**Kick-off: servo motor for pump drives**

Builders of injection moulding machines are replacing pumps that run all the time with pumps that turn only when the stroke needs oil. They need an industrial AC servo motor, frame 200, to drive the pump. We plan 6,000 a year at a factory cost of 450 euros or less.

**Duty.** 400 V, three phases. 8.9 kW: 50 N m at 1,700 rpm in intermittent duty S4, on for half of the time; about 35 N m without a rest; 123 N m at the peak; 2,500 rpm at most. While pressure is held the shaft creeps, so torque may pulsate by no more than 5 N m peak to peak at rated current. Balance to G2.5.

**Drive.** Ours exists. It gives 17 A rated and 42 A for peaks, reads the usual shaft-angle and winding-temperature sensors, and can cut the torque safely.

**Place.** Up to 40 °C, with oil mist and plastic dust: IP54. There is no cooling water, and nobody cleans the motor between yearly services.

**Interfaces.**
- Mounting face to IEC 60072 FF215: pilot 180 mm across and 4 mm high, four 14.5 mm holes on a 215 mm circle, M12 screws put in from the motor's side.
- Shaft end 42 x 82 mm, its shoulder flush with the mounting face, with a 12 x 8 x 56 mm key to DIN 6885 and an M12 centre thread.
- The pump hangs on a flexible coupling, whose half on our shaft weighs up to 3 kg. There is no belt pull.
- The installer brings an M32 gland for power and an M20 gland for signals.

**Room.** 420 mm behind the mounting face; from the shaft's axis, 130 mm to each side, 195 mm up and 110 mm down.

**Handling.** 50 kg at most. One crane hook must lift it with the shaft level.

# The design

**Torque against heat**

50 N m at 1,700 rpm is 50 x 178 = 8.9 kW. With no water and no cleaning, I want neither a jacket nor a fan whose grille fills with dust. The body has to shed the heat by itself, so heat decides the type of motor.

An induction rotor with 3% slip would turn 0.03 / 0.97 x 8,900 = 275 W into heat on the shaft, where it is hardest to remove. Permanent magnets avoid that. I choose eight poles, which need 113 Hz at rated speed.

The air gap is 0.8 mm, between a 116 mm stator bore and a 114.4 mm rotor, over a 120 mm core. At 50 N m the shear on the rotor is 50 / (2π x 0.0572² x 0.12) = 20 kPa, an ordinary value. Each phase has 136 turns of five 0.75 mm wires in parallel, 0.5 ohm cold and about 0.72 ohm hot. At 15.3 A the winding makes 3 x 15.3² x 0.72 = 505 W. I estimate that the body sheds about 350 W when the winding reaches 130 °C. 50 N m without a rest therefore does not work. Half-time duty averages 253 W in the copper, which leaves about 100 W for the iron and the starts. Both must be worked out before release, so this duty isn't shown yet. Three thermistors, one a phase, trip at 130 °C, and a fourth sensor measures the winding.

The magnets could be arcs on the rotor's surface, but they would need a sleeve, which widens the magnetic gap. The cost aim settles it: 24 plain rectangular NdFeB blocks, 39.7 x 34 x 5 mm, go into pockets in the sheets. At 2,500 rpm a magnet and the iron outside it pull with about 330 N on two bridges, each 1.4 mm wide and 40 mm long. That is a mean shear of about 3 MPa, and bending adds an estimated 30.

**Creeping without pulses**

With 48 slots and straight magnets the rotor would cog every 7.5 degrees. Skewed slots would cure it but make the winding harder. Instead I split the rotor into three packs and turn each by 2.5 degrees, a third of a slot. One sheet serves all three: it has three keyways, 137.5 degrees apart, and each pack uses a different one. The middle pack then takes its magnets the other way round. I estimate 3.6 N m of ripple at rated current.

Stator and rotor each take 240 sheets of 0.5 mm electrical steel, 1.44 million of each a year, which pays for progressive dies. Half-sheared pegs lock the sheets into packs in the die. The stator slots get folded polyester liners and caps, the winding heads get aramid paper between phases, and varnish bonds it all.

The key drives the packs. At 123 N m each pack passes 123 / 0.029 / 3 = 1.4 kN through about 31 x 3 mm of key flank in the outer packs, or 15 MPa. The press fit on the 58 mm seat only centres them.

**Holding the shaft while the shell grows**

The shaft is forged C45. At the outer keyway a 37 mm round is left, and 123 N m twists it to about 12 MPa. The outer key presses with 5.9 kN on 44 x 3 mm, or 44 MPa.

The front bearing is a 6212 and the rear one a 6308, both sealed, with C3 clearance. The rotor of about 15 kg and the coupling half put only some 120 N on the front one, and the rear's wave washer 250 N endways, against a rating above 50 kN, so size is no question of load. What matters is where the shaft is fixed. Warmed by 90 K, the aluminium shell outgrows the shaft by 11e-6 x 286 x 90 = 0.28 mm between the bearings. I lock the front bearing on both rings, which keeps the coupling end in place. The outer ring is drawn up by a retainer and five screws, the inner one sits between a shoulder and a circlip. The rear bearing slides in a steel liner against a wave washer of about 250 N. Running straight in aluminium, its ring would gain play as the seat warmed.

For the angle I take a resolver: it has no electronics and no glass disc to suffer from heat and oil. It sits in the same casting as the rear bearing, and its rotor is keyed, so it finds its angle again after a repair.

**Shell, box and lifting**

A cast-iron housing would weigh 2.7 times my estimated 7.2 kg, some 12 kg more, and would break the 50 kg limit. A die-cast aluminium tube 299 mm long would need draft: 1 degree is 5 mm a side. An extrusion has none, and it brings T-slots at no extra cost. It is sawn, bored and shrunk on to the stator at 160 °C by 0.3 mm. At 110 °C the loosest pair still grips by 0.035 mm, which I estimate carries 700 N m, so no key is needed.

Both shields and the resolver cover are die-cast A380, as are the terminal box and its lid. At 6,000 a year the dies pay, and only fits, seats, holes and a few edges are machined. The M12 heads pass along the housing's corners, and reliefs 26 mm across behind the flange take their washers.

On the side, the terminal box would reach 176.5 mm from the axis, where only 130 is free. It goes on top. Power enters through the M32 hole to three M5 studs, signals through the M20 hole to a passive board. The 4 mm² phase leads rise through a grommet. The resolver's twisted pairs come through a socket in the rear shield and are clipped in the box. In the grommet the gap to the phase leads is only about 5 mm, so there the twist alone must keep noise out. If the resolver's signal proves noisy with the drive switching, the harness needs a screen. Bare machined pads carry the earth from box to housing.

Two 5 mm steel plates in the side T-slots take the slings. They bolt on anywhere along the slot, so I can shift them to the centre of gravity.

**Building and servicing it**

The wound stator goes into the hot housing. The rotor, with its rear bearing on, is pressed into the front shield's bearing, then come circlip and seal. A fixture guides this unit into the stator, because the magnets pull hard. With the rear still open, the leads go up through the housing; then follow rear shield, resolver, cover, box and lid. Direct current lines up the rotor, and the resolver is turned to zero and clamped. The seal changes from the front, with the motor off the pump and the coupling half off its shaft. The front bearing needs the rotor out, on the same fixture.

**What the brief gets**

- 50 N m, 8.9 kW, S4 at half time: to be tested. I expect 49.4 N m at 15.3 A with warm magnets, so 50 N m takes about 15.5 A, inside 17 A.
- 35 N m without a rest: to be tested; it rests on the 350 W estimate, of which the copper takes 254 W and the iron a share not yet worked out.
- 123 N m: not shown, and to be tested. Scaled up from the rated current it takes about 38 A of the 42 A, but saturation adds to that and needs a field calculation first.
- 2,500 rpm: to be tested. The winding gives about 347 V at 1,700 rpm and so 510 V at the top, and the drive must weaken the field. If it trips there, its link sees about 720 V, which must be checked against the drive's limit before release.
- Ripple under 5 N m: 3.6 estimated, to be tested.
- G2.5: to be tested. It allows 72 g mm at each end plate, and the packs' spare keyways use about 54; two pockets in the shaft cancel only the core key. The scatter must be drilled out of the end plates, a station still to be planned.
- IP54 at 40 °C: to be tested. O-rings, gaskets, a lip seal, sealing washers and the installer's glands close the joints.
- Interfaces: mounting and shaft sizes met. Their fits are not: the pilot's band of ±0.020 mm is wider than the standard's j6, and the shaft end may start at 42.000 where k6 starts at 42.002. Both must be tightened. The gland holes, 32 and 20 mm, leave the glands' threads almost no clearance and should be 0.3 mm wider.
- Room: met, with 375 of 420 mm behind the face, 115.6 of 130 to each side over the screw heads, 176.5 of 195 up and 100 of 110 down.
- Mass: 45.2 kg allowed for, of 50; to be confirmed by weighing the first motor.
- One hook: strength met, about 40 MPa in a plate with slings 30 degrees off vertical, where S235 yields at 235. The tilt puts about 0.8 kN on its two M8 screws, which clamp with some 9 kN each. Whether it hangs level is to be tested.
- 450 euros: not costed. Block magnets, one rotor sheet for three packs, the extrusion, the die castings and the missing fan serve it.

One more weak spot: the rear liner's 0.1 mm shrink fades by 0.001 mm a kelvin. The loosest pair starts at 0.078 mm and is free after about 73 K, short of the 90 K rise. The wave washer holds the liner against its floor, but it might creep round, so it must get a locking pin, or a tighter shrink and a wider bore, so that the bearing still slides.

design.py (build123d, millimetres) builds the pieces and their assembly, and ends with product, the parts list, where each made piece names the folder of its shop programs. Its other words: bodies: what moves as one, the first standing still; joins: how the copies of a body hold; joints: a tree, each at 0 in the pose drawn; cables: drawn only; order: each copy with the way it comes from, and how far; show: about six seconds of the product at work; part_of: the larger machine; yearly: how many are made in a year; spec: the ratings, loads, sizes and flows of such a product; drives: what moves each axis; tools: tool points with their payload; tolerances: datums, sizes and fits that matter, by piece. Part 1 of 3:

FILE: design.py
"""AC servo motor, 200 frame, 375 long: 8 poles, buried magnets, resolver; 8.9 kW and 50 N m at 1,700 rpm in intermittent
duty S4, on for half of the time. Having no fan, it gives about 35 N m without a rest.

The shaft lies along x and its end points to -x; the flange face is at x = 0. A piece that lies round the shaft is
built about its own z, with its y upward.
"""

import collections
import functools
import math

from build123d import *


# ---- Common sizes ----
FRAME = 200
HEIGHT = FRAME / 2  # of the shaft above the floor
STOCK = 0.6  # on the machined faces of die castings
NOSE = 0.4  # radius in turned inside corners
LEAD_IN = 0.5
EDGE_BREAK = 0.3  # on the cut edges of flange and housing that a hand meets
GASKET, GASKET_SET = 1.5, 1.2  # under the lid: nitrile sheet, 60 Shore A, free and squeezed
BOX_GASKET, BOX_GASKET_SET = 3, 2.3  # the same under the box
PITCH = {3: 0.5, 4: 0.7, 5: 0.8, 8: 1.25, 12: 1.75}
TAP_DRILL = {3: 2.5, 4: 3.3, 5: 4.2, 8: 6.8, 12: 10.2}
CLEAR = {3: 3.4, 4: 4.5, 5: 5.5, 8: 9}
CAP = {3: (5.5, 2.5), 4: (7, 3), 5: (8.5, 4), 8: (13, 6)}  # ISO 4762: head, key
WASHER = {5: (5.3, 10, 1), 8: (8.4, 16, 1.6)}  # ISO 7089: bore, outside, thickness
LOCK = {3: (3.1, 5.6, 1), 4: (4.1, 7, 1.2), 5: (5.1, 8.8, 1.6), 8: (8.1, 12.7, 2)}  # DIN 7980

# ---- Front shield; its mounting face is IEC 60072 FF215 ----
FLANGE_T, FLANGE_CORNER, FLANGE_DRAFT = 19, 14.5, 1
PILOT_D, PILOT_H = 180, 4
MOAT_D, MOAT_DEEP = 187, 1  # the shallow groove round the pilot's root
MOUNT_CIRCLE, MOUNT_D = 215, 14.5  # the standard's circle and hole
TIE_CIRCLE, TIE_COUNT, TIE_START = 195, 8, 22.5  # the M8 screws of both shields
TIE_SINK_D, TIE_SINK = 16, 11.5
RECESS_D, RECESS_FLOOR, WEB = 169, 15, 5
HUB_D, HUB_FACE = 115, 4
RIBS, RIB_W = 10, 2
RING_RIBS, RING_RIB_W = (68.5, 75.5), 1.5
SEAL_BOSS_D, SEAL_BOSS_FACE = 91, 1.5
SEAL_D, SEAL_W, SEAL_SEAT, SEAL_STOP_D = 80, 8, 10.5, 76
HUB_CIRCLE, HUB_COUNT, HUB_START = 120, 5, 90  # the M5 screws that lock the front bearing
HUB_SEAT, HUB_NOTCH_D, HUB_BOSS_D, HUB_LEAD = 11, 13.5, 11, 13
SEAL_WASHER = (5, 10, 1)  # its bonded lip closes on the screw's shank
SLEEVE_D, SLEEVE_END = 122, 44  # round the front bearing
FLANGE_WALL, FLANGE_POCKET = 4.5, 15  # pockets in the back of the flange
SPIGOT_D, SPIGOT_PLAY, SPIGOT_L, SPIGOT_BORE = 178, 0.01, 9, 167  # both shields, a locating fit
CORD, GLAND_D, GLAND_W, GLAND_AT = 2, 175, 2.65, 3.5  # O-ring and its groove: 25% squeeze

# ---- Housing ----
HOUSING_L = 299
FLAT, RAIL, TOP_RAIL, SIDE_LOW, VALLEY_R = 99, 65.5, 96.5, 47, 98  # all from the axis
FOOT, FOOT_IN, FOOT_H = 66.5, 40, 12.5
TEE_AT, TEE_MOUTH, TEE_W, TEE_LIP, TEE_H = 53.5, 8.4, 14, 4.5, 7.8  # T-slots for slot 8 nuts
FLUTE_AT, FLUTE_W, FLUTE_DEEP = 28.5, 3, 0.7
HAIRLINE_W, HAIRLINE_DEEP = 1, 0.3
RAW_BORE = 174  # as extruded
SPIGOT_SEAT = 10
TIE_THREAD, BOX_THREAD = 19, 11
LEAD_X, LEAD_D = 288, 26  # the opening under the box
BOX_SEAT_X, BOX_SEAT = 184, FLAT - 1  # milled below the flute, from here to the rear end
# The motor is mounted with ISO 4762 M12 screws, whose heads pass along the housing's corners. Their ISO 7089 washers go in from the
# side, into a relief behind each hole in which a nut or a hexagon head turns too
MOUNT_ROOM_D, MOUNT_ROOM_L = 26, 14
REAR_X = FLANGE_T + HOUSING_L

# ---- Stator ----
SHEET, CORE_L, CORE_X = 0.5, 120, 100
SHEETS = round(CORE_L / SHEET)
# Half-shears interlock the sheets into packs as they leave the die; the last sheet of a pack is pierced instead
PEG_D, PEG_H, PEG_GRIP = 2, 0.3, 0.01
# The last sheet grips one peg in a hole and the opposite one in a slot of the same width, and clears the rest
PEG_HOLE_D, PEG_SLOT_L, PEG_CLEAR_D = 1.95, 3, 2.5
STATOR_PEG_CIRCLE, STATOR_PEG_COUNT, ROTOR_PEG_CIRCLE, ROTOR_PEG_COUNT = 166, 6, 80, 4
STATOR_SCATTER, ROTOR_SCATTER = 0.065, 0.045  # plus or minus, on the stator's blanked rim and the rotor's punched bore
# The housing goes on at 160 C, 0.215 to 0.385 tight. At 110 C the loosest still grips by 0.035, which carries 700 N m
STATOR_D, STATOR_SHRINK, STATOR_BORE, AIR_GAP = 176, 0.3, 116, 0.8
NOTCH_W, NOTCH_DEEP, NOTCH_ANGLE = 5, 2, 90  # the fixture clocks the pack by it, tails toward the opening
POLES, SLOTS = 8, 48
SLOT_STEP = 360 / SLOTS
TOOTH, SLOT_MOUTH, SLOT_NECK, SLOT_TOP, SLOT_FLOOR = 3.9, 2.5, 59, 59.8, 77.5
LINER_T, LINER_PLAY, LINER_TOP, CUFF = 0.25, 0.05, 59.85, 5
LINED = 2 * LINER_PLAY + LINER_T  # from the iron to what lies inside the liner
WEDGE_CENTRE, WEDGE_END = 60.2, 64  # a cap of the liner's film, whose legs lap the liner's by 4
# Two-plane winding in star. A group is two concentric coils, each of 17 turns of 5 x 0.75 mm wire. Each phase has two groups whose
# heads are bent out over the yoke and two whose heads bridge those, so the three phases are alike: 0.5 ohm each
GROUPS, GROUP_SLOTS, GROUP_PITCH = POLES // 2, (0, 1, 6, 7), 2 * SLOTS // POLES
HEAD_ROOT, HEAD_START, HEAD_SIDE = 64.5, CUFF + 0.5, 2.2
BENT_IN, BENT_OUT, BENT_TOP = 78.5, 85, 23.5
BRIDGE_OUT, BRIDGE_UNDER, BRIDGE_TOP = 77.4, 24.5, 34
LINK_D, LINK_LANES, TAIL, TAIL_R = 2.4, ((80.3, 37), (83.3, 40)), 42, 72  # a lane: radius, and distance from the core
PAPER, VARNISH = 0.25, 0.05  # the separator round each head, and the film that bonds it
WRAP_T, WRAP_AT, WRAP_W = 0.5, 2, 30  # between the heads and the housing
PHASES = {"U": 4, "V": 12, "W": -4}  # the slot in which each starts, counted from the top
TAIL_SLOT = GROUP_SLOTS[-1] - GROUP_PITCH  # where it ends, counted from its start
SENSOR_D, SENSOR_L, SENSOR_SUNK, SENSOR_R = 2.6, 10, 7, 70
PTC_SLOT, KTY_SLOT = TAIL_SLOT - 4, TAIL_SLOT - 2

# ---- Rotor ----
ROTOR_D = STATOR_BORE - 2 * AIR_GAP
CORE_SEAT, CORE_SHRINK = 58, 0.06  # the packs are pressed on, 0.005 to 0.115 tight: the fit centres them, and the key drives
MAGNET_W, MAGNET_T, MAGNET_L, MAGNET_AT, MAGNET_PLAY = 34, 5, 39.7, 50, 0.1
# Three packs, each with a row of magnets, sit on the key by a different one of their three keyways. That steps the poles by a third
# of a slot from pack to pack, which cancels the cogging. The keyways lie three poles apart, so the first pocket has its north pole
# outward in the outer packs and its south pole outward in the middle one
PACKS = 3
PACK_SHEETS, PACK_L, SKEW = SHEETS // PACKS, CORE_L / PACKS, SLOT_STEP / PACKS
KEYWAY_STEP, KEYWAY_PLAY, KEYWAY_ROOM = 3 * 360 / POLES + SKEW, 0.04, 0.3
BARRIER = 2  # air beside each magnet, which keeps its flux from short-circuiting
LIGHT_CIRCLE, LIGHT_D = 80, 8
PLATE_D, PLATE_T, PLATE_BORE = 112, 4, 58.2
RING_D, RING_L, RING_SHRINK = 74, 12, 0.06

# ---- Shaft; its end is ISO/R 775 short, 42 k6 x 82, with a DIN 6885 A key and a tapped centre ----
END_D, END_L, END_CHAMFER, END_FILLET = 42, 82, 1, 1.5
SEAL_LEAD = 1.5  # a 30 degree lead-in for the seal's lip
END_THREAD, END_SINK = 28, 15
KEY_X = -45
KEY_ANGLE = 254
FRONT_BEARING, FRONT_BEARING_X = (60, 110, 22), 20  # 6212
REAR_BEARING, REAR_BEARING_X = (40, 90, 23), 306  # 6308
FRONT_SEAT, REAR_SEAT = FRONT_BEARING[0] + 0.01, REAR_BEARING[0] + 0.01  # the middle of k5
CLIP_GROOVE, CLIP_SLOT, CLIP_T = 57, 2.15, 2  # DIN 471
SHOULDER_D, NECK_D, STEP_D, STUB_D, STUB_PLAY, STUB_THREAD = 70, 50, 25, 12.7, 0.02, 11
STUB_SINK = 7  # the centre at the rear end
RELIEF_W, RELIEF_DEEP = 2, 0.3  # where the grinding wheel runs out at a shoulder
SHOULDER_X, FORGING_STOCK = CORE_X - PLATE_T, 2
RING_X = CORE_X + CORE_L + PLATE_T
SEAT_END = RING_X + RING_L + 2
RETAINER_D, RETAINER_BORE, RETAINER_T, RETAINER_GAP = 134, 100, 8, 0.5

# ---- Rear shield, from its seat on the housing ----
REAR_D, REAR_T, PAD_W = 206, 11, 95
RIM_D, RIM_H, SCALLOP_D = 188, 23, 17
DISH_IN, DISH_OUT, DISH_FLOOR = 70.5, 89, 5  # the ribbed recess in its back
BUSH_D, BUSH_SHRINK, BUSH_PLAY, BUSH_MOUTH, BUSH_FLOOR, BUSH_LIP, BUSH_BORE = 97, 0.1, 0.08, -16, 17, 2, 76
REAR_SLEEVE_D = 108
WAVE_D, WAVE_BORE, WAVE_T, WAVE_FREE = 89.4, 78, 1.2, 7
WAVE_X = REAR_BEARING_X + REAR_BEARING[2]
WAVE_H = REAR_X + BUSH_FLOOR - BUSH_LIP - WAVE_X
RESOLVER_D, RESOLVER_NECK, RESOLVER_BORE, RESOLVER_L, RESOLVER_STEP = 52.4, 48, 33, 26, 19  # size 21
RESOLVER_SEAT, RESOLVER_STOP_D, RESOLVER_ROTOR_L, TOWER_D = 20, 47, 24, 62
END_WASHER = (5.3, 16, 3)
CLAMP_DISH = 0.4  # the resolver stands so far above the tower's turned face
TOWER_H = RESOLVER_SEAT + RESOLVER_STEP - CLAMP_DISH
RESOLVER_X = REAR_X + RESOLVER_SEAT
SHAFT_END = RESOLVER_X + RESOLVER_ROTOR_L - 1
CLAMP_D, CLAMP_BORE, CLAMP_T, CLAMP_CIRCLE, CLAMP_START = 76, 48.5, 2, 64, 30
WIRE_HOLE_AT, WIRE_HOLE_L, WIRE_HOLE_W = 60, 20, 6.5  # takes the feedback harness's socket
PANEL_EAR, PANEL_FLANGE, PANEL_OUT, PANEL_IN, PANEL_MOUTH, PANEL_PLUG_L = 25, 1.5, 6, 10, (17, 4.2, 7), 11
COVER_D, COVER_WALL, COVER_FLANGE_D, COVER_FLANGE_T, COVER_EDGE = 133, 2, 144, 4, 7
COVER_CIRCLE, COVER_EAR, COVER_FLATS, COVER_H = 149, 12, 141, 34
COVER_RING, COVER_GROOVE, COVER_GLAND = 130, 132, 1.55  # O-ring's bore, groove's bore and depth: 1.5% stretch, 22% squeeze
M4_THREAD = 10

# ---- Parallel keys, DIN 6885 A: width, height, length, depth of the way, its width in the middle of P9, the seat, its middle's x ----
Key = collections.namedtuple("Key", "w h long deep way seat x")
END_KEY = Key(12, 8, 56, 5, 11.96, END_D, KEY_X)
CORE_KEY = Key(8, 7, 110, 4, 7.97, CORE_SEAT, CORE_X + CORE_L / 2)
STUB_KEY = Key(3, 3, 12, 1.8, 2.98, STUB_D - STUB_PLAY, RESOLVER_X + RESOLVER_ROTOR_L / 2)
KEYS = (END_KEY, CORE_KEY, STUB_KEY)
KEYWAY_SYMMETRY = 0.06  # the zone in which a keyway's middle lies, about the shaft's axis
# Two empty pockets in line with the keyways, one each side of the core, cancel the core key's unbalance
BALANCE_W, BALANCE_DEEP = 12, 5
Pocket = collections.namedtuple("Pocket", "long deep way seat x")
BALANCE_POCKETS = (Pocket(24, BALANCE_DEEP, BALANCE_W, SHOULDER_D, 74), Pocket(29, BALANCE_DEEP, BALANCE_W, NECK_D, 262))

# ---- Terminal box, from the middle of its underside ----
BOX_X, BOX_L, BOX_W, BOX_H, BOX_R = 250, 138, 133, 53.5, 2.5
BOX_Z = HEIGHT + BOX_SEAT + BOX_GASKET_SET
BOX_WALL, BOX_FLOOR, PLINTH_L, PLINTH_W, PLINTH_H = 3.5, 5, 128, 94, 2
LID_SCREW_IN, LID_THREAD, BOX_BOSS = 5.5, 12, 9.5
LID_H, LID_EDGE, LID_TOP, LID_SEAT, LID_NOTCH = 21.5, 12, 3.5, 7, 10.5
LID_PANEL_L, LID_PANEL_W, LID_PANEL_DEEP = 94, 88, 1
LIP_IN, LIP_T, LIP_H = 3.9, 1.8, 3  # sets the lid on the box
LIP_GAP = 26  # for the lock nut of the M32 gland, either way round
ENTRY_Z, PLUG_SQUEEZE = 30, 0.6
ENTRIES = {"power": (-29, 32, 37), "signal": (31, 20, 25)}  # place, hole for an M32 or M20 gland, plug's rim
BOX_SCREWS = [(x, y) for x in (-51, 34) for y in (-38, 38)]
BOX_PAD, GASKET_LAND = 9, 4
SPOT_D, SPOT_Z = 12, BOX_FLOOR - 1  # bare seats of the box screws
CLIP_POST, CLIP_REACH, CLIP_BORE, CLIP_W, CLIP_BAND = (56, 28), 8.5, 4.6, 8, 1  # the clip that holds the feedback harness
GROMMET_HOLE, GROMMET_PANEL, GROMMET_BORE, GROMMET_D, GROMMET_LIP, GROMMET_ROOM = 30, 2, 24, 37, 2.2, 40
POST_H, BOARD_Z, EARTH_H, EARTH_AT, EARTH_THREAD = 18, 26, 19, (20, -52), 10
BLOCK_AT, BLOCK_L, BLOCK_W, BLOCK_T, BLOCK_FIX = (-14, -22), 74, 20, 7, 62
STUD_PITCH, STUD_SEAT, STUD_L = 16, 10, 14
LUG_T, LUG_REACH, LUG_TUBE = 1.7, 15.75, 4.8
BOARD_AT, BOARD_L, BOARD_W, BOARD_R, BOARD_T, BOARD_HOLE, BOARD_THREAD = (-2, 39), 58, 40, 2, 1.6, 3.2, 8
BOARD_HOLES = [(x, y) for x in (-13, 24) for y in (-15, 15)]
STRIP_AT, STRIP_POLES, STRIP_PITCH = -24, 10, 3.5
SOCKET_PITCH, PLUG_GRIP = 2.5, 0.04
SOCKET_W, SOCKET_H, SOCKET_MOUTH, SOCKET_ROW = 4.9, 6, 3.3, 0.65  # the pins' row lies so far off the middle
SOCKETS = {"resolver": (2, 6), "sensor": (13, 4)}  # Molex Mini-SPOX: place, poles

# ---- Lifting plates, from the middle between their screws ----
LIFT_X, LIFT_T, LIFT_SPAN = 163.5, 5, 62
LIFT_FOOT_L, LIFT_FOOT_H, LIFT_STEM, LIFT_TOP = 84, 19, 50, 85.5
LIFT_EYE_D, LIFT_EYE_AT, LIFT_CORNER, LIFT_ROOT = 26, 60.5, 10, 8
RATING_X, RATING_L, RATING_W, RATING_T = 160, 100, 40, 0.8  # the rating plate on the far side

STAND = (Align.CENTER, Align.CENTER, Align.MIN)
HANG = (Align.CENTER, Align.CENTER, Align.MAX)


# ---- Helpers ----
def polar(radius, angle):
    return radius * math.cos(math.radians(angle)), radius * math.sin(math.radians(angle))


def ring_of(circle, count, start):
    """The places of a hole circle."""
    return [polar(circle / 2, start + 360 * k / count) for k in range(count)]


def outline(points, plane=Plane.XY):
    """A sketch through points (x, y), or (x, y, radius) where the corner is rounded."""
    with BuildSketch(plane) as sketch:
        with BuildLine():
            Polyline(*[p[:2] for p in points], close=True)
        make_face()
        for x, y, radius in (p for p in points if len(p) == 3):
            fillet(sketch.vertices().sort_by_distance((x, y, 0))[0], radius)
    return sketch.sketch


def section(points):
    """The half section of a round piece, through points (r, z)."""
    return outline(points, Plane.XZ)


def drawn_down(plan, top, deep, angle, radius=0):
    """The faces of a plan at z = top, each extruded downward with so many degrees of draft, and a radius at the bottom."""
    solids = []
    for face in plan.faces():
        with BuildPart() as prism:
            extrude(face, amount=deep, dir=(0, 0, -1))
            draft(prism.faces().filter_by(Axis.Z, reverse=True), Plane.XY, -angle)
            if radius:
                fillet(prism.faces().sort_by(Axis.Z)[0].edges(), radius)
        solids.append(Pos(Z=top) * prism.solid())
    return solids


def mirrored(half):
    """An outline that is symmetric about x, from its lower half."""
    return half + [(p[0], -p[1], *p[2:]) for p in reversed(half)]


def drilled(d, thread):
    """How deep the tap drill's full diameter goes."""
    return thread + math.ceil(3 * PITCH[d])


@functools.cache
def tapped(d, thread):
    """A blind tapped hole, from z = 0 downward, with the drill's point."""
    core, deep = TAP_DRILL[d] / 2, drilled(d, thread)
    with BuildPart() as hole:
        revolve(section([(0, 0), (d / 2, 0), (d / 2, -thread), (core, -thread), (core, -deep), (0, -deep - 0.6 * core)]), Axis.Z)
    return hole.part


def post(d, high, angle=2):
    """A drafted boss or core pin: d across at z = 0, wider toward z = high."""
    with BuildPart() as cone:
        wide = d / 2 + abs(high) * math.tan(math.radians(angle))
        revolve(section([(0, 0), (d / 2, 0), (wide, high), (0, high)]), Axis.Z)
    return cone.part


def spigot_section(face, way):
    """A shield's spigot as turned, from its end to the seat face at z = face; it points along way."""
    r, end, groove = (SPIGOT_D - SPIGOT_PLAY) / 2, face + way * SPIGOT_L, face + way * GLAND_AT
    return [(r - 0.8, end), (r, end - way * 0.8), (r, groove + way * GLAND_W), (GLAND_D / 2, groove + way * GLAND_W), (GLAND_D / 2, groove), (r, groove), (r, face, NOSE)]


TIE_HOLES = ring_of(TIE_CIRCLE, TIE_COUNT, TIE_START)
MOUNT_HOLES = ring_of(MOUNT_CIRCLE, 4, 45)
HUB_HOLES = ring_of(HUB_CIRCLE, HUB_COUNT, HUB_START)
STATOR_PEGS, ROTOR_PEGS = ring_of(STATOR_PEG_CIRCLE, STATOR_PEG_COUNT, 0), ring_of(ROTOR_PEG_CIRCLE, ROTOR_PEG_COUNT, 0)
CLAMP_HOLES = ring_of(CLAMP_CIRCLE, 3, CLAMP_START)
COVER_HOLES = ring_of(COVER_CIRCLE, 4, 45)
LID_HOLES = [(i * (BOX_L / 2 - LID_SCREW_IN), j * (BOX_W / 2 - LID_SCREW_IN)) for i, j in ((1, 1), (-1, 1), (-1, -1), (1, -1))]
BLOCK_POSTS = [(BLOCK_AT[0], BLOCK_AT[1] + j * BLOCK_FIX / 2) for j in (-1, 1)]
BOARD_POSTS = [(BOARD_AT[0] + x, BOARD_AT[1] + y) for x, y in BOARD_HOLES]
M3_POSTS = [*BOARD_POSTS, CLIP_POST]
STUDS = [(BLOCK_AT[0], BLOCK_AT[1] + j * STUD_PITCH) for j in (-1, 0, 1)]


# ---- Housing ----
def tee_slot(inner_lip, outer_lip):
    """A T-slot as (off the middle, from the axis), from its inner lip to its outer one."""
    under, floor = FLAT - TEE_LIP, FLAT - TEE_LIP - TEE_H
    side = [(TEE_MOUTH / 2, under, 0.5), (TEE_W / 2, under, 0.5), (TEE_W / 2, floor, 0.5)]
    return [(TEE_AT - TEE_MOUTH / 2, inner_lip, 1), *[(TEE_AT - a, b, r) for a, b, r in side], *[(TEE_AT + a, b, r) for a, b, r in reversed(side)], (TEE_AT + TEE_MOUTH / 2, outer_lip, 1)]


def tee_mouth(inner_lip, outer_lip):
    """Straight across a T-slot, from lip to lip."""
    return [(TEE_AT - TEE_MOUTH / 2, inner_lip), (TEE_AT + TEE_MOUTH / 2, outer_lip)]


def housing_outline(slot):
    """Four pads round a tube, with two slots on top, one on each side and two for feet."""
    top = [*slot(FLAT, TOP_RAIL), (RAIL, TOP_RAIL, 1.5), (RAIL, RAIL)]
    side = [(FLAT, RAIL, 1.5), *[(b, a, *r) for a, b, *r in reversed(slot(FLAT, FLAT))], (FLAT, -SIDE_LOW, 1.5), (RAIL, -SIDE_LOW)]
    foot = [(RAIL, FOOT_H - HEIGHT + 1), (FOOT, FOOT_H - HEIGHT, 1), (FOOT, -HEIGHT, 1.5),
            *[(a, -b, *r) for a, b, *r in reversed(slot(HEIGHT, HEIGHT))], (FOOT_IN + 1, -HEIGHT, 1), (FOOT_IN, -FLAT, 1)]  # underside
    with BuildSketch() as pads:
        add(outline([(0, -FLAT), *reversed(top + side + foot), (0, FLAT)]))
        mirror(about=Plane.YZ)
        Circle(VALLEY_R)
        fillet(pads.vertices().filter_by(lambda v: abs(math.hypot(v.X, v.Y) - VALLEY_R) < 0.001), 2)
    return pads.sketch


def housing_profile():
    """The extruded section, with its T-slots, flutes and bore."""
    with BuildSketch() as profile:
        add(housing_outline(tee_slot))
        with Locations(Location((FLUTE_AT, FLAT)), *[Location((i * FLAT, -FLUTE_AT), 90) for i in (-1, 1)]):
            Ellipse(FLUTE_W / 2, FLUTE_DEEP, mode=Mode.SUBTRACT)
        with Locations((-FLAT, 0), (FLAT, 0)):
            Ellipse(HAIRLINE_DEEP, HAIRLINE_W / 2, mode=Mode.SUBTRACT)
        Circle(RAW_BORE / 2, mode=Mode.SUBTRACT)
    return profile.sketch


STATOR_STOP = CORE_X + CORE_L - FLANGE_T
BOX_TAPS = [(y, BOX_X + x - FLANGE_T) for x, y in BOX_SCREWS]


def make_housing():
    seat, bore, back = SPIGOT_D / 2, STATOR_D / 2, HOUSING_L - SPIGOT_SEAT
    with BuildPart() as housing:
        extrude(housing_outline(tee_mouth), amount=HOUSING_L)
        chamfer(housing.faces().filter_by(Axis.Z).edges(), EDGE_BREAK)
        extrude(housing_profile(), amount=HOUSING_L, mode=Mode.INTERSECT)
        # spigot seats at both ends, and the stator's seat with its shoulder
        revolve(section([(0, 0), (seat + 1, 0), (seat, 1), (seat, SPIGOT_SEAT), (bore + LEAD_IN, SPIGOT_SEAT), (bore, SPIGOT_SEAT + LEAD_IN), (bore, STATOR_STOP), (0, STATOR_STOP)]), Axis.Z, mode=Mode.SUBTRACT)
        revolve(section([(0, back), (seat, back), (seat, HOUSING_L - 1), (seat + 1, HOUSING_L), (0, HOUSING_L)]), Axis.Z, mode=Mode.SUBTRACT)
        with Locations(*[Location((x, y, z), (turn, 0, 0)) for x, y in TIE_HOLES for z, turn in ((0, 180), (HOUSING_L, 0))]):
            add(tapped(8, TIE_THREAD), mode=Mode.SUBTRACT)
        # the box's seat is left unpainted, and earths the housing
        with Locations((0, BOX_SEAT, BOX_SEAT_X - FLANGE_T)):
            Box(2 * TEE_AT, FLAT, HOUSING_L, align=(Align.CENTER, Align.MIN, Align.MIN), mode=Mode.SUBTRACT)
        with Locations(*[Location((x, BOX_SEAT, z), (-90, 0, 0)) for x, z in BOX_TAPS]):
            add(tapped(5, BOX_THREAD), mode=Mode.SUBTRACT)
        with Locations(Location((0, FLAT, LEAD_X - FLANGE_T), (-90, 0, 0))):
            Cylinder(LEAD_D / 2, 20, align=HANG, mode=Mode.SUBTRACT)
        with Locations(*MOUNT_HOLES):
            Cylinder(MOUNT_ROOM_D / 2, MOUNT_ROOM_L, align=STAND, mode=Mode.SUBTRACT)
    return housing.part


# ---- Front shield ----
def flange_plan():
    """At the die's parting, behind the flange."""
    with BuildSketch() as flange:
        Rectangle(FRAME, FRAME)
        chamfer(flange.vertices(), FLANGE_CORNER)
        fillet(flange.vertices(), 2)
    return flange.sketch


def front_shield_casting():
    pilot, recess, hub, boss, seal = PILOT_D / 2 + STOCK, RECESS_D / 2, HUB_D / 2, SEAL_BOSS_D / 2, SEAL_D / 2 - STOCK
    back, web, bore, sleeve = FLANGE_T + STOCK, RECESS_FLOOR + WEB, FRONT_BEARING[1] / 2 - STOCK, SLEEVE_D / 2
    spigot, spigot_end, shoulder = SPIGOT_D / 2 + STOCK, FLANGE_T + SPIGOT_L, FRONT_BEARING_X + STOCK
    ring_ribs = []
    for r in reversed(RING_RIBS):
        half = RING_RIB_W / 2
        ring_ribs += [(r + half + 0.5, RECESS_FLOOR, 0.8), (r + half, HUB_FACE), (r - half, HUB_FACE), (r - half - 0.5, RECESS_FLOOR, 0.8)]
    with BuildPart() as casting:
        add(drawn_down(flange_plan(), back, FLANGE_T + 2 * STOCK, FLANGE_DRAFT))
        Cylinder(recess + 2, 4 * FLANGE_T, mode=Mode.SUBTRACT)
        revolve(section([
            (pilot, 0), (pilot - 0.2, -PILOT_H), (recess, -PILOT_H), (recess - 0.8, RECESS_FLOOR, 1.5), *ring_ribs,
            (hub + 0.5, RECESS_FLOOR, 1), (hub, HUB_FACE), (boss + 0.1, HUB_FACE, 0.8), (boss, SEAL_BOSS_FACE),
            (seal + 0.2, SEAL_BOSS_FACE), (seal - 0.2, SEAL_SEAT - STOCK), (SEAL_STOP_D / 2, SEAL_SEAT - STOCK), (SEAL_STOP_D / 2 + 0.2, SEAL_SEAT + 3),
            (boss - 1.5, SEAL_SEAT + 3), (boss - 1.2, HUB_FACE + WEB, 1.5), (bore - 4, HUB_FACE + WEB, 1.5), (bore - 3.4, shoulder),
            (bore - 0.4, shoulder), (bore + 0.3, SLEEVE_END), (sleeve, SLEEVE_END), (sleeve + 0.8, web, 2),
            (SPIGOT_BORE / 2 - 0.5, web, 1.5), (SPIGOT_BORE / 2, spigot_end), (spigot - 0.2, spigot_end), (spigot + 0.1, FLANGE_T)]), Axis.Z)
        revolve(section([(pilot, -STOCK), (pilot + 0.1, MOAT_DEEP, 0.8), (MOAT_D / 2 - 0.1, MOAT_DEEP, 0.8), (MOAT_D / 2, -STOCK)]), Axis.Z, mode=Mode.SUBTRACT)
        # radial ribs in the recess
        with BuildSketch(mode=Mode.PRIVATE) as ribs:
            with PolarLocations((hub + recess) / 2, RIBS):
                Rectangle(recess - hub + 3, RIB_W + 1)
        add(drawn_down(ribs.sketch, RECESS_FLOOR + 1, RECESS_FLOOR + 1 - HUB_FACE, 2.5))
        # gussets and bosses behind the bearing screws
        with BuildSketch(Plane.XY.offset(web - 1)):
            with PolarLocations((sleeve + recess) / 2 + 1, HUB_COUNT, HUB_START):
                Rectangle(recess - sleeve, 4)
        extrude(amount=SPIGOT_L - 2, taper=3)
        with BuildSketch(Plane.XY.offset(web - 1)):
            with Locations(*ring_of(HUB_CIRCLE + 2, HUB_COUNT, HUB_START)):
                Circle(6)
        extrude(amount=SLEEVE_END - web + 1, taper=1.5)
        # screw seats, sunk into the hub's rim
        with Locations(*[(x, y, HUB_SEAT) for x, y in HUB_HOLES]):
            add(post(HUB_BOSS_D, WEB + 1, 3))
            add(post(HUB_NOTCH_D, -HUB_SEAT, 2.5), mode=Mode.SUBTRACT)
        with BuildSketch(mode=Mode.PRIVATE) as pockets:
            Rectangle(FRAME - 2 * FLANGE_WALL, FRAME - 2 * FLANGE_WALL)
            chamfer(pockets.vertices(), FLANGE_CORNER - 2.5)
            Circle(spigot + 1, mode=Mode.SUBTRACT)
            with Locations(*TIE_HOLES):
                Circle(TIE_SINK_D / 2 + 2.5, mode=Mode.SUBTRACT)
            with Locations(*MOUNT_HOLES):
                Circle(MOUNT_ROOM_D / 2 - 0.5, mode=Mode.SUBTRACT)
            with PolarLocations(VALLEY_R, 4, 45):
                Rectangle(20, FLANGE_WALL, mode=Mode.SUBTRACT)
            fillet(pockets.vertices(), 1.5)
        add(drawn_down(pockets.sketch, back, FLANGE_POCKET, 2.5, 0.6), mode=Mode.SUBTRACT)
        # cored leads for the holes
        with Locations(*[(x, y, back) for x, y in MOUNT_HOLES]):
            add(post(MOUNT_D - 2.5, -back - 1, 2.3), mode=Mode.SUBTRACT)
        with Locations(*[(x, y, TIE_SINK - STOCK) for x, y in TIE_HOLES]):
            add(post(TIE_SINK_D - 1.8, -TIE_SINK - PILOT_H, 2.8), mode=Mode.SUBTRACT)
        with Locations(*[(x, y, back) for x, y in TIE_HOLES]):
            add(post(CLEAR[8] - 1.8, -back / 2, 3), mode=Mode.SUBTRACT)
        for start, way in ((HUB_SEAT, 1), (SLEEVE_END, -1)):
            with Locations(*[(x, y, start + way * HUB_LEAD) for x, y in HUB_HOLES]):
                add(post(CLEAR[5] - 2, -way * HUB_LEAD, 3), mode=Mode.SUBTRACT)
    return casting.part


PILOT_TURNED = [(PILOT_D / 2 - LEAD_IN, -PILOT_H), (PILOT_D / 2, LEAD_IN - PILOT_H), (PILOT_D / 2, 0, NOSE)]
SEAL_BORED = [(SEAL_D / 2 + 0.4, SEAL_BOSS_FACE), (SEAL_D / 2, SEAL_BOSS_FACE + 1.2), (SEAL_D / 2, SEAL_SEAT, NOSE), (SEAL_STOP_D / 2 - 1, SEAL_SEAT)]
BEARING_BORED = [(FRONT_BEARING[1] / 2 + LEAD_IN, SLEEVE_END), (FRONT_BEARING[1] / 2, SLEEVE_END - LEAD_IN), (FRONT_BEARING[1] / 2, FRONT_BEARING_X, NOSE), (FRONT_BEARING[1] / 2 - 5, FRONT_BEARING_X)]


def make_front_shield():
    with BuildPart() as shield:
        add(front_shield_casting())
        revolve(section([*PILOT_TURNED, (FRAME, 0), (FRAME, -PILOT_H)]), Axis.Z, mode=Mode.SUBTRACT)
        revolve(section([*spigot_section(FLANGE_T, 1), (FRAME, FLANGE_T), (FRAME, FLANGE_T + SPIGOT_L)]), Axis.Z, mode=Mode.SUBTRACT)
        revolve(section([*SEAL_BORED, (SEAL_STOP_D / 2 - 1, SEAL_BOSS_FACE)]), Axis.Z, mode=Mode.SUBTRACT)
        revolve(section([*BEARING_BORED, (FRONT_BEARING[1] / 2 - 5, SLEEVE_END)]), Axis.Z, mode=Mode.SUBTRACT)
        with Locations(*MOUNT_HOLES):
            Hole(MOUNT_D / 2)
        with Locations(*HUB_HOLES):
            Hole(CLEAR[5] / 2)
        with Locations(*[(x, y, TIE_SINK) for x, y in TIE_HOLES]):
            Hole(CLEAR[8] / 2)
            Cylinder(TIE_SINK_D / 2, TIE_SINK + PILOT_H, align=HANG, mode=Mode.SUBTRACT)
        face, back = (shield.faces().filter_by(Axis.Z).filter_by(lambda f: abs(f.center().Z - z) < 0.01).sort_by(SortBy.AREA)[-1] for z in (0, FLANGE_T))
        mouths = back.edges().filter_by(GeomType.CIRCLE).filter_by(lambda e: abs(e.radius - MOUNT_D / 2) < 0.01)
        chamfer([*face.edges(), *back.outer_wire().edges(), *mouths], EDGE_BREAK)
    return shield.part


RETAINER_NOSE = SLEEVE_END + RETAINER_GAP - FRONT_BEARING_X - FRONT_BEARING[2]
RETAINER_PILOT = FRONT_BEARING[1] - 0.2


def make_bearing_retainer():
    """Its nose is drawn against the outer ring of the front bearing."""
    bore, pilot, rim, back = RETAINER_BORE / 2, RETAINER_PILOT / 2, RETAINER_D / 2, RETAINER_NOSE + RETAINER_T
    with BuildPart() as retainer:
        revolve(section([(bore, 0), (pilot - LEAD_IN, 0), (pilot, LEAD_IN), (pilot, RETAINER_NOSE, NOSE), (rim - LEAD_IN, RETAINER_NOSE), (rim, RETAINER_NOSE + LEAD_IN), (rim, back), (bore, back)]), Axis.Z)
        with Locations(*HUB_HOLES):
            Hole(5 / 2)
    return retainer.part


# ---- Rear shield and resolver seat ----
def rear_shield_casting():
    spigot, inner, rim, sleeve = SPIGOT_D / 2 + STOCK, SPIGOT_BORE / 2, RIM_D / 2, REAR_SLEEVE_D / 2
    face, bush, seat, tower = RIM_H + STOCK, BUSH_D / 2 - STOCK, RESOLVER_D / 2 - STOCK, TOWER_D / 2
    with BuildPart() as casting:
        with BuildSketch(Plane.XY.offset(-STOCK)) as plate:
            Circle(REAR_D / 2)
            Rectangle(2 * FLAT, 2 * FLAT, mode=Mode.INTERSECT)
            Rectangle(2 * FLAT, PAD_W)
            Rectangle(PAD_W, 2 * FLAT)
            fillet(plate.vertices(), 2)
        extrude(amount=REAR_T + STOCK, taper=1.5)
        Cylinder(spigot - 1.5, 4 * REAR_T, mode=Mode.SUBTRACT)
        revolve(section([
            (inner, -SPIGOT_L), (spigot - 0.2, -SPIGOT_L), (spigot + 0.1, 0), (rim + 0.3, 1), (rim - 0.3, face, 1.5),
            (tower + 0.5, face, 1), (tower, TOWER_H + STOCK), (seat + 0.3, TOWER_H + STOCK), (seat - 0.3, RESOLVER_SEAT + STOCK),
            (RESOLVER_STOP_D / 2, RESOLVER_SEAT + STOCK), (RESOLVER_STOP_D / 2 + 0.3, BUSH_FLOOR - STOCK), (seat + 1, BUSH_FLOOR - STOCK),
            (seat + 3, RIM_H - WEB + 1, 1), (BUSH_BORE / 2 - 2, RIM_H - WEB + 1, 1), (BUSH_BORE / 2 - 1, BUSH_FLOOR - STOCK), (bush - 0.5, BUSH_FLOOR - STOCK),
            (bush + 0.4, BUSH_MOUTH), (sleeve, BUSH_MOUTH), (sleeve + 0.8, RIM_H - WEB, 1.5), (DISH_IN - WEB, RIM_H - WEB, 1.5),
            (DISH_IN - WEB + 0.6, DISH_FLOOR - WEB), (inner - 0.6, DISH_FLOOR - WEB, 1.5)]), Axis.Z)
        revolve(section([(DISH_OUT + 0.7, face), (DISH_OUT, DISH_FLOOR, 1.5), (DISH_IN + 0.7, DISH_FLOOR, 1.5), (DISH_IN, face)]), Axis.Z, mode=Mode.SUBTRACT)
        # pockets in the seat face between the screws
        with BuildSketch(mode=Mode.PRIVATE) as pockets:
            Circle(VALLEY_R - 2)
            Circle(spigot + 1.4, mode=Mode.SUBTRACT)
            with Locations(*TIE_HOLES):
                Circle(SCALLOP_D / 2, mode=Mode.SUBTRACT)
            fillet(pockets.vertices(), 1.5)
        add([Rot(X=180) * pocket for pocket in drawn_down(pockets.sketch, STOCK, REAR_T - 4, 4, 0.8)], mode=Mode.SUBTRACT)
        # ribs in the recess and round the bearing sleeve
        with BuildSketch(Plane.XY.offset(DISH_FLOOR - 1)):
            with PolarLocations((DISH_IN + DISH_OUT) / 2, 8):
                Rectangle(DISH_OUT - DISH_IN + 4, 4)
        extrude(amount=RIM_H - DISH_FLOOR - 1, taper=2.5)
        with BuildSketch(mode=Mode.PRIVATE) as ribs:
            with PolarLocations((sleeve + DISH_IN - WEB) / 2 + 1, TIE_COUNT, TIE_START):
                Rectangle(DISH_IN - WEB - sleeve + 4, 4)
        add(drawn_down(ribs.sketch, RIM_H - WEB + 1, RIM_H - DISH_FLOOR - 1, 2.5))
        with BuildSketch(Plane.XY.offset(DISH_FLOOR - 1)):
            with Locations(*TIE_HOLES):
                Circle(SCALLOP_D / 2 + 4)
            Circle(rim - 1, mode=Mode.INTERSECT)
        extrude(amount=face - DISH_FLOOR + 1, taper=2.5)
        with BuildSketch(Plane.XY.offset(DISH_FLOOR - 1)):
            with PolarLocations(COVER_CIRCLE / 2, 4, 45):
                Circle(4.7)
                Rectangle(COVER_CIRCLE / 2 - DISH_IN + 1.5, 2 * 4.7, align=(Align.MAX, Align.CENTER))
        extrude(amount=face - DISH_FLOOR + 1, taper=2)
        with Locations(*[(x, y, TOWER_H + STOCK) for x, y in CLAMP_HOLES]):
            add(post(8, RIM_H - TOWER_H - 1))
        with BuildSketch(Plane.XY.offset(RIM_H - WEB - 2)):
            with Locations((0, WIRE_HOLE_AT)):
                SlotOverall(WIRE_HOLE_L, WIRE_HOLE_W)
        extrude(amount=WEB + 2 + STOCK, taper=-6, mode=Mode.SUBTRACT)
        with Locations(*[(x, y, REAR_T) for x, y in TIE_HOLES]):
            add(post(SCALLOP_D, RIM_H), mode=Mode.SUBTRACT)
            with Locations((0, 0, -REAR_T - STOCK)):
                add(post(CLEAR[8] - 2, REAR_T + 1), mode=Mode.SUBTRACT)
    return casting.part


BUSH_BORED = [(BUSH_D / 2 + LEAD_IN, BUSH_MOUTH), (BUSH_D / 2, BUSH_MOUTH + LEAD_IN), (BUSH_D / 2, BUSH_FLOOR, NOSE), (RESOLVER_STOP_D / 2 - 1, BUSH_FLOOR)]
RESOLVER_BORED = [(RESOLVER_D / 2 + LEAD_IN, TOWER_H), (RESOLVER_D / 2, TOWER_H - LEAD_IN), (RESOLVER_D / 2, RESOLVER_SEAT, NOSE), (RESOLVER_STOP_D / 2 - 1, RESOLVER_SEAT)]
BACK_TURNED = [(CLAMP_D / 2 + 4, RIM_H + 1), (CLAMP_D / 2 + 4, RIM_H, NOSE)]


def make_rear_shield():
    with BuildPart() as shield:
        add(rear_shield_casting())
        revolve(section([*spigot_section(0, -1), (FRAME, 0), (FRAME, -SPIGOT_L)]), Axis.Z, mode=Mode.SUBTRACT)
        revolve(section([*BUSH_BORED, (RESOLVER_STOP_D / 2 - 1, BUSH_MOUTH)]), Axis.Z, mode=Mode.SUBTRACT)
        revolve(section([*RESOLVER_BORED, (RESOLVER_STOP_D / 2 - 1, TOWER_H)]), Axis.Z, mode=Mode.SUBTRACT)
        revolve(section([*BACK_TURNED, (FRAME, RIM_H), (FRAME, RIM_H + 1)]), Axis.Z, mode=Mode.SUBTRACT)
        split(bisect_by=Plane.XY.offset(TOWER_H), keep=Keep.BOTTOM)
        with Locations(*TIE_HOLES):
            Hole(CLEAR[8] / 2)
        with Locations(*[(x, y, RIM_H) for x, y in COVER_HOLES], *[(x, y, TOWER_H) for x, y in CLAMP_HOLES]):
            add(tapped(4, M4_THREAD), mode=Mode.SUBTRACT)
    return shield.part


BUSH_L = BUSH_FLOOR - BUSH_MOUTH


def make_bearing_liner():
    """A steel cup in which the rear bearing slides; shrinking it in takes 0.03 of its play at the bearing's front edge and 0.06 at
    the rear one. The wave washer seats on its lip."""
    outer, bore, floor = (BUSH_D + BUSH_SHRINK) / 2, (REAR_BEARING[1] + BUSH_PLAY) / 2, BUSH_L - BUSH_LIP
    with BuildPart() as liner:
        revolve(section([(bore + LEAD_IN, 0), (outer, 0), (outer, BUSH_L - 1), (outer - 1, BUSH_L), (BUSH_BORE / 2, BUSH_L), (BUSH_BORE / 2, floor), (bore, floor, NOSE), (bore, LEAD_IN)]), Axis.Z)
    return liner.part


def make_resolver_clamp():
    """A spring ring, dished by its screws onto the tower: it holds the resolver's stator at electrical zero."""
    with BuildPart() as clamp:
        with BuildSketch():
            Circle(CLAMP_D / 2)
            Circle(CLAMP_BORE / 2, mode=Mode.SUBTRACT)
            with Locations(*CLAMP_HOLES):
                Circle(CLEAR[4] / 2, mode=Mode.SUBTRACT)
        extrude(amount=CLAMP_T)
    return clamp.part


def make_resolver_cover():
    """A cup over the resolver and its wires."""
    outer, inner, lean = COVER_D / 2, COVER_D / 2 - COVER_WALL, COVER_H * math.tan(math.radians(2))
    with BuildPart() as cover:
        with BuildSketch() as flange:
            Circle(COVER_FLANGE_D / 2)
            Rectangle(COVER_FLATS, COVER_FLATS, mode=Mode.INTERSECT)
            with Locations(*COVER_HOLES):
                Circle(COVER_EAR / 2)
            fillet(flange.vertices(), 4)
        extrude(amount=COVER_FLANGE_T, taper=2)
        revolve(section([(0, 0), (outer, 0), (outer - lean, COVER_H, COVER_EDGE), (0, COVER_H)]), Axis.Z)
        fillet(cover.edges().filter_by(GeomType.CIRCLE).filter_by(lambda e: abs(e.center().Z - COVER_FLANGE_T) < 0.01 and inner < e.radius < outer), 1.5)
        revolve(section([(0, 0), (inner, 0), (inner - lean, COVER_H - COVER_WALL, COVER_EDGE - COVER_WALL), (0, COVER_H - COVER_WALL)]), Axis.Z, mode=Mode.SUBTRACT)
        r = COVER_GROOVE / 2
        revolve(section([(r - 0.15, 0), (r, COVER_GLAND, 0.5), (r + GLAND_W - 0.15, COVER_GLAND, 0.5), (r + GLAND_W, 0)]), Axis.Z, mode=Mode.SUBTRACT)
        with Locations(*COVER_HOLES):
            add(post(CLEAR[4], COVER_FLANGE_T, 3), mode=Mode.SUBTRACT)
    return cover.part


# ---- Stator ----
def slot_side(r, inset=0):
    """Half the width of a slot between parallel teeth."""
    half = math.radians(SLOT_STEP / 2)
    return r * math.tan(half) - (TOOTH / 2 + inset) / math.cos(half)


def slot_angle(slot):
    return 90 + (slot + 0.5) * SLOT_STEP


SLOT_CENTRE = (SLOT_FLOOR + TOOTH / 2) / (1 + math.sin(math.radians(SLOT_STEP / 2)))  # of its round bottom


def slot_radius(centre, inset):
    """Of the round that touches both sides of a slot, so far inside the iron."""
    return centre * math.sin(math.radians(SLOT_STEP / 2)) - TOOTH / 2 - inset


def slot_filling(end, inset, centre=SLOT_CENTRE):
    """A slot's section, so far inside the iron: square at the radius end, and round about the radius centre."""
    radius = slot_radius(centre, inset)
    x, y = polar(radius, 90 + SLOT_STEP / 2)
    with BuildSketch() as filling:
        with BuildLine():
            sides = Polyline((centre + x, y), (end, slot_side(end, inset)), (end, -slot_side(end, inset)), (centre + x, -y))
            ThreePointArc(sides @ 1, (centre + math.copysign(radius, centre - end), 0), sides @ 0)
        make_face()
    return filling.sketch


def stator_slot():
    with BuildSketch() as slot:
        add(slot_filling(SLOT_TOP, 0))
        add(outline(mirrored([(STATOR_BORE / 2 - 1, -SLOT_MOUTH / 2), (SLOT_NECK, -SLOT_MOUTH / 2), (SLOT_TOP, -slot_side(SLOT_TOP))])))
    return slot.sketch


NOTCH = mirrored([(STATOR_D / 2 - NOTCH_DEEP, -NOTCH_W / 2, 0.3), (STATOR_D / 2 + 1, -NOTCH_W / 2)])


def peg_roles(pegs):
    """The two pegs on the x axis, which locate and clock a pack's last sheet, and the rest."""
    half = len(pegs) // 2
    return pegs[0], pegs[half], pegs[1:half] + pegs[half + 1:]


def interlocked(plan, pegs, last):
    """A sheet with a pit under each peg; the last of a pack is pierced there."""
    with BuildPart() as sheet:
        extrude(plan, amount=SHEET, dir=(0, 0, 1))
        if last:
            first, opposite, rest = peg_roles(pegs)
            with BuildSketch():
                with Locations(first):
                    Circle(PEG_HOLE_D / 2)
                with Locations(opposite):
                    SlotOverall(PEG_SLOT_L, PEG_HOLE_D)
                with Locations(*rest):
                    Circle(PEG_CLEAR_D / 2)
            extrude(amount=SHEET, mode=Mode.SUBTRACT)
        else:
            with Locations(*pegs):
                Cylinder(PEG_D / 2, PEG_H, align=STAND, mode=Mode.SUBTRACT)
                with Locations((0, 0, SHEET)):
                    Cylinder((PEG_D + PEG_GRIP) / 2, PEG_H, align=STAND)
    return sheet.part


def make_stator_lamination(last=False):
    with BuildSketch() as plan:
        Circle((STATOR_D + STATOR_SHRINK) / 2)
        Circle(STATOR_BORE / 2, mode=Mode.SUBTRACT)
        with PolarLocations(0, SLOTS, slot_angle(0)):
            add(stator_slot(), mode=Mode.SUBTRACT)
        with PolarLocations(0, 1, NOTCH_ANGLE):
            add(outline(NOTCH), mode=Mode.SUBTRACT)
    return interlocked(plan.sketch, STATOR_PEGS, last)


def make_stator_end_lamination():
    return make_stator_lamination(last=True)


def make_slot_liner():
    with BuildPart() as liner:
        extrude(slot_filling(LINER_TOP, LINER_PLAY), amount=CORE_L + 2 * CUFF, dir=(0, 0, 1))
        extrude(slot_filling(LINER_TOP - 1, LINER_PLAY + LINER_T), amount=CORE_L + 2 * CUFF, dir=(0, 0, 1), mode=Mode.SUBTRACT)
    return liner.part


def make_slot_wedge():
    with BuildPart() as wedge:
        extrude(slot_filling(WEDGE_END, LINED, WEDGE_CENTRE), amount=CORE_L + 2 * CUFF, dir=(0, 0, 1))
        extrude(slot_filling(WEDGE_END + 1, LINED + LINER_T, WEDGE_CENTRE), amount=CORE_L + 2 * CUFF, dir=(0, 0, 1), mode=Mode.SUBTRACT)
    return wedge.part


def fan(slots, inset):
    """A sector over so many slots, about x; its sides lie so far inside the middles of two teeth."""
    half = slots * SLOT_STEP / 2
    apex, (x, y) = inset / math.sin(math.radians(half)), polar(STATOR_D, half)
    return outline([(apex, 0), (apex + x, -y), (apex + x, y)])


def coil_head(bridge, grown=0):
    """The end turns of a group, from the core's face; two slots feed each leg. grown: with a skin of that thickness."""
    outer, top = (BRIDGE_OUT, BRIDGE_TOP) if bridge else (BENT_OUT, BENT_TOP)
    between_legs = fan(GROUP_SLOTS[2] - GROUP_SLOTS[1] - 1, grown - HEAD_SIDE)
    with BuildSketch() as passage:
        add(between_legs)
        Circle(BENT_IN - grown, mode=Mode.INTERSECT)
    with BuildPart() as head:
        with BuildSketch(Plane.XY.offset(HEAD_START)) as plan:
            Circle(outer + grown)
            Circle(HEAD_ROOT - grown, mode=Mode.SUBTRACT)
            add(fan(GROUP_SLOTS[-1] + 1, HEAD_SIDE - grown), mode=Mode.INTERSECT)
            if not bridge:
                add(passage.sketch, mode=Mode.SUBTRACT)
            fillet(plan.vertices(), 2)
        extrude(amount=top + grown - HEAD_START)
        if not grown:
            fillet(head.faces().sort_by(Axis.Z)[-1].edges(), 1.5)
        if bridge:
            extrude(between_legs, amount=BRIDGE_UNDER - grown, dir=(0, 0, 1), mode=Mode.SUBTRACT)
    return head.part


def head_place(group, rear):
    """Of a group's head in its winding."""
    middle = Rot(Z=(group * GROUP_PITCH + GROUP_SLOTS[-1] / 2) * SLOT_STEP)
    return middle * (Pos(Z=CORE_L) if rear else Rot(X=180))


def winding_wire(stations):
    """A sleeved wire behind the core, through (radius, slot, distance from the core)."""
    with BuildPart() as link:
        with BuildLine() as path:
            FilletPolyline(*[(*polar(r, slot * SLOT_STEP), CORE_L + z) for r, slot, z in stations], radius=LINK_D)
        with BuildSketch(Plane.XY.offset(CORE_L + stations[0][2])):
            with Locations(polar(stations[0][0], stations[0][1] * SLOT_STEP)):
                Circle(LINK_D / 2)
        sweep(path=path.line)
    return link.part

def make_phase_winding():
    """Four groups in series; both tails leave at the rear."""
    slots = [group * GROUP_PITCH + slot for group in range(GROUPS) for slot in GROUP_SLOTS]
    with BuildSketch() as side:
        add(slot_filling(WEDGE_END + LINER_PLAY, LINED))
        add(slot_filling(WEDGE_END + 1, LINED + LINER_T + LINER_PLAY, WEDGE_CENTRE))
    with BuildPart() as winding:
        for plan, reach in ((side.sketch, CUFF), (slot_filling(HEAD_ROOT + 2, LINED), HEAD_START + 1)):
            with BuildSketch(Plane.XY.offset(-reach)):
                with Locations(*[Rot(Z=slot * SLOT_STEP) for slot in slots]):
                    add(plan)
            extrude(amount=CORE_L + 2 * reach, dir=(0, 0, 1))
        heads = coil_head(False), coil_head(True)
        add([head_place(group, rear) * heads[group % 2] for group in range(GROUPS) for rear in (False, True)])
        # links from a bent head to the next bridge run in the first lane, and from a bridge to the next bent head in the second
        for group in range(GROUPS - 1):
            r, z = LINK_LANES[group % 2]
            ends = [group * GROUP_PITCH + GROUP_SLOTS[-1], (group + 1) * GROUP_PITCH]
            bent, bridge = ends[::-1] if group % 2 else ends
            add(winding_wire([(r, bent, BENT_TOP - 3), *[(r, bent + (bridge - bent) * k / 3, z) for k in range(4)], (TAIL_R, bridge, z), (TAIL_R, bridge, BRIDGE_TOP - 3)]))
        for r, slot, top in ((LINK_LANES[1][0], 0, BENT_TOP), (TAIL_R, TAIL_SLOT, BRIDGE_TOP)):
            with Locations((*polar(r, slot * SLOT_STEP), CORE_L + TAIL)):
                Cylinder(LINK_D / 2, TAIL - top + 3, align=HANG)
        # the wires are parted for the temperature sensors
        with Locations(*[(*polar(SENSOR_R, slot * SLOT_STEP), CORE_L + BRIDGE_TOP - SENSOR_SUNK) for slot in (PTC_SLOT, KTY_SLOT)]):
            Cylinder(SENSOR_D / 2 + VARNISH, SENSOR_SUNK, align=STAND, mode=Mode.SUBTRACT)
    return winding.part


def make_phase_separator(bridge):
    """Paper tucked round a head wherever it faces another phase, and trimmed at the back, where the wires leave."""
    with BuildPart() as paper:
        add(coil_head(bridge, VARNISH + PAPER))
        add(coil_head(bridge, VARNISH), mode=Mode.SUBTRACT)
        inner, top = (0, BRIDGE_TOP) if bridge else (BENT_IN, BENT_TOP)
        revolve(section([(inner, top), (STATOR_D, top), (STATOR_D, top + 1), (inner, top + 1)]), Axis.Z, mode=Mode.SUBTRACT)
    return paper.part


def make_head_wrap():
    """Tape wound round the heads at one end, which keeps them off the housing."""
    bore = 2 * (BENT_OUT + PAPER + 2 * VARNISH)
    return plain_ring(bore, bore + 2 * WRAP_T, WRAP_W)


def make_sensor():
    """A sleeved bead."""
    with BuildPart() as bead:
        Cylinder(SENSOR_D / 2, SENSOR_L, align=STAND)
        fillet(bead.edges().sort_by(Axis.Z)[0], 1)
    return bead.part


# ---- Rotor ----
SHAFT = [  # each length of the shaft: diameter, and the x at which it ends
    (END_D, 0), (FRONT_SEAT, FRONT_BEARING_X + FRONT_BEARING[2]), (SHOULDER_D, SHOULDER_X), (CORE_SEAT, SEAT_END),
    (NECK_D, REAR_BEARING_X), (REAR_SEAT, WAVE_X + 1), (STEP_D, RESOLVER_X), (STUB_D - STUB_PLAY, SHAFT_END)]
GROOVES = [  # diameter, from, to: for the circlip, and the grinding reliefs at four shoulders
    (CLIP_GROOVE, FRONT_BEARING_X - CLIP_SLOT, FRONT_BEARING_X), (FRONT_SEAT - 2 * RELIEF_DEEP, SHAFT[1][1] - RELIEF_W, SHAFT[1][1]),
    *[(d - 2 * RELIEF_DEEP, x, x + RELIEF_W) for d, x in ((CORE_SEAT, SHOULDER_X), (REAR_SEAT, REAR_BEARING_X), (STUB_D - STUB_PLAY, RESOLVER_X))]]


def shaft_profile():
    """From the drive end to the resolver's stub, with a lead-in at each seat."""
    end, track = END_D / 2, FRONT_SEAT / 2
    points = [(end - END_CHAMFER, -END_L), (end, END_CHAMFER - END_L), (end, 0, END_FILLET), (track - SEAL_LEAD * math.tan(math.radians(30)), 0), (track, SEAL_LEAD)]
    for (d, x), (after, _) in zip(SHAFT[1:], SHAFT[2:]):
        if after > d or d == SHOULDER_D:
            points += [(d / 2, x), (after / 2, x)]
        else:
            points += [(d / 2, x - LEAD_IN), (d / 2 - LEAD_IN, x), (after / 2, x)]
    stub = SHAFT[-1][0] / 2
    return points + [(stub, SHAFT_END - LEAD_IN), (stub - LEAD_IN, SHAFT_END)]


def shaft_forging():
    """Each length with its stock, joined by 45 degree ramps; the stub is cut from the step before it. Both ends are drafted."""
    lengths = [(d / 2 + FORGING_STOCK, x) for d, x in SHAFT[:-1]]
    front, rear, lean = -END_L - 3.8, SHAFT_END + 3.8, SHOULDER_D * math.tan(math.radians(6))
    points = [(0, front - 1), (lengths[0][0], front - 1, 3)]
    for (r, x), (after, _) in zip(lengths, lengths[1:]):
        way = math.copysign(1, r - after)
        points += sorted([(max(r, after), x + way * FORGING_STOCK, 4), (min(r, after), x + way * (FORGING_STOCK + abs(r - after)), 6)], key=lambda p: p[1])
    with BuildPart() as forging:
        revolve(section([*points, (lengths[-1][0], rear + 1, 3), (0, rear + 1)]), Axis.Z)
        half = [(SHOULDER_D, front + lean), (SHOULDER_D, rear - lean)]
        extrude(outline([(0, front), *half, (0, rear), *[(-x, z) for x, z in reversed(half)]], Plane.XZ), amount=SHOULDER_D, both=True, mode=Mode.INTERSECT)
    return forging.part


def make_shaft():
    with BuildPart() as shaft:
        revolve(section([(0, -END_L), *shaft_profile(), (0, SHAFT_END)]), Axis.Z)
        for d, start, end in GROOVES:
            revolve(section([(d / 2, start), (SHOULDER_D, start), (SHOULDER_D, end), (d / 2, end)]), Axis.Z, mode=Mode.SUBTRACT)
        for slot in (*KEYS, *BALANCE_POCKETS):
            with BuildSketch(Plane.YZ.offset(slot.seat / 2 - slot.deep)):
                with Locations((0, slot.x)):
                    SlotOverall(slot.long, slot.way, rotation=90)
            extrude(amount=2 * slot.deep, mode=Mode.SUBTRACT)
        # a tapped 60 degree centre at each end
        for place, d, thread, sink in ((Location((0, 0, -END_L), (180, 0, 0)), 12, END_THREAD, END_SINK), (Pos(Z=SHAFT_END), 5, STUB_THREAD, STUB_SINK)):
            with Locations(place):
                add(tapped(d, thread), mode=Mode.SUBTRACT)
                Cone(0.4 * d, sink / 2, (sink / 2 - 0.4 * d) / math.tan(math.radians(30)), align=HANG, mode=Mode.SUBTRACT)
    return shaft.part


POCKET = mirrored([(MAGNET_AT - MAGNET_T / 2 - MAGNET_PLAY, -MAGNET_W / 2 - MAGNET_PLAY), (MAGNET_AT - 1, -MAGNET_W / 2 - MAGNET_PLAY),
                   (MAGNET_AT + 1, -MAGNET_W / 2 - BARRIER, 0.5), (MAGNET_AT + MAGNET_T / 2 + MAGNET_PLAY, -MAGNET_W / 2 - BARRIER, 0.5)])
LIGHT_HOLES = ring_of(LIGHT_CIRCLE, POLES, 180 / POLES)


def rotor_bore():
    with BuildSketch() as bore:
        Circle((CORE_SEAT - CORE_SHRINK) / 2)
        with PolarLocations(CORE_SEAT / 2, PACKS, 0, PACKS * KEYWAY_STEP):
            RectangleRounded(2 * (CORE_KEY.h - CORE_KEY.deep + KEYWAY_ROOM), CORE_KEY.w + KEYWAY_PLAY, KEYWAY_ROOM)
    return bore.sketch


def make_rotor_lamination(last=False):
    """Eight magnet pockets, and a keyway for each step of the skew."""
    with BuildSketch() as plan:
        Circle(ROTOR_D / 2)
        add(rotor_bore(), mode=Mode.SUBTRACT)
        with PolarLocations(0, POLES):
            add(outline(POCKET), mode=Mode.SUBTRACT)
        with Locations(*LIGHT_HOLES):
            Circle(LIGHT_D / 2, mode=Mode.SUBTRACT)
    return interlocked(plan.sketch, ROTOR_PEGS, last)


def make_rotor_end_lamination():
    return make_rotor_lamination(last=True)


def make_magnet():
    with BuildPart() as magnet:
        Box(MAGNET_T, MAGNET_W, MAGNET_L, align=STAND)
        chamfer(magnet.edges(), 0.3)
    return magnet.part


def plain_ring(bore, outside, thick):
    with BuildPart() as ring:
        Cylinder(outside / 2, thick, align=STAND)
        Hole(bore / 2)
    return ring.part


def make_rotor_end_plate():
    """Shuts the magnets in; it is drilled to balance the rotor."""
    with BuildPart() as plate:
        with BuildSketch():
            Circle(PLATE_D / 2)
            Circle(PLATE_BORE / 2, mode=Mode.SUBTRACT)
        extrude(amount=PLATE_T)
    return plate.part


def make_shrink_ring():
    """Goes on hot while a press holds the rear end plate against the packs."""
    bore, outer = (CORE_SEAT - RING_SHRINK) / 2, RING_D / 2
    with BuildPart() as ring:
        revolve(section([(bore + LEAD_IN, 0), (outer - LEAD_IN, 0), (outer, LEAD_IN), (outer, RING_L - LEAD_IN), (outer - LEAD_IN, RING_L), (bore + LEAD_IN, RING_L), (bore, RING_L - LEAD_IN), (bore, LEAD_IN)]), Axis.Z)
    return ring.part


# ---- Terminal box ----
def box_room(inset, corner):
    """The box's plan, so far inside its walls, and clear of the screw bosses in the corners."""
    with BuildSketch() as room:
        Rectangle(BOX_L - 2 * inset, BOX_W - 2 * inset)
        with GridLocations(BOX_L, BOX_W, 2, 2):
            RectangleRounded(2 * corner, 2 * corner, corner - LID_SCREW_IN, mode=Mode.SUBTRACT)
        fillet(room.vertices().filter_by(lambda v: max(abs(v.X) - BOX_L / 2, abs(v.Y) - BOX_W / 2) > -inset - 0.01), LID_SCREW_IN - inset - 0.1)
    return room.sketch
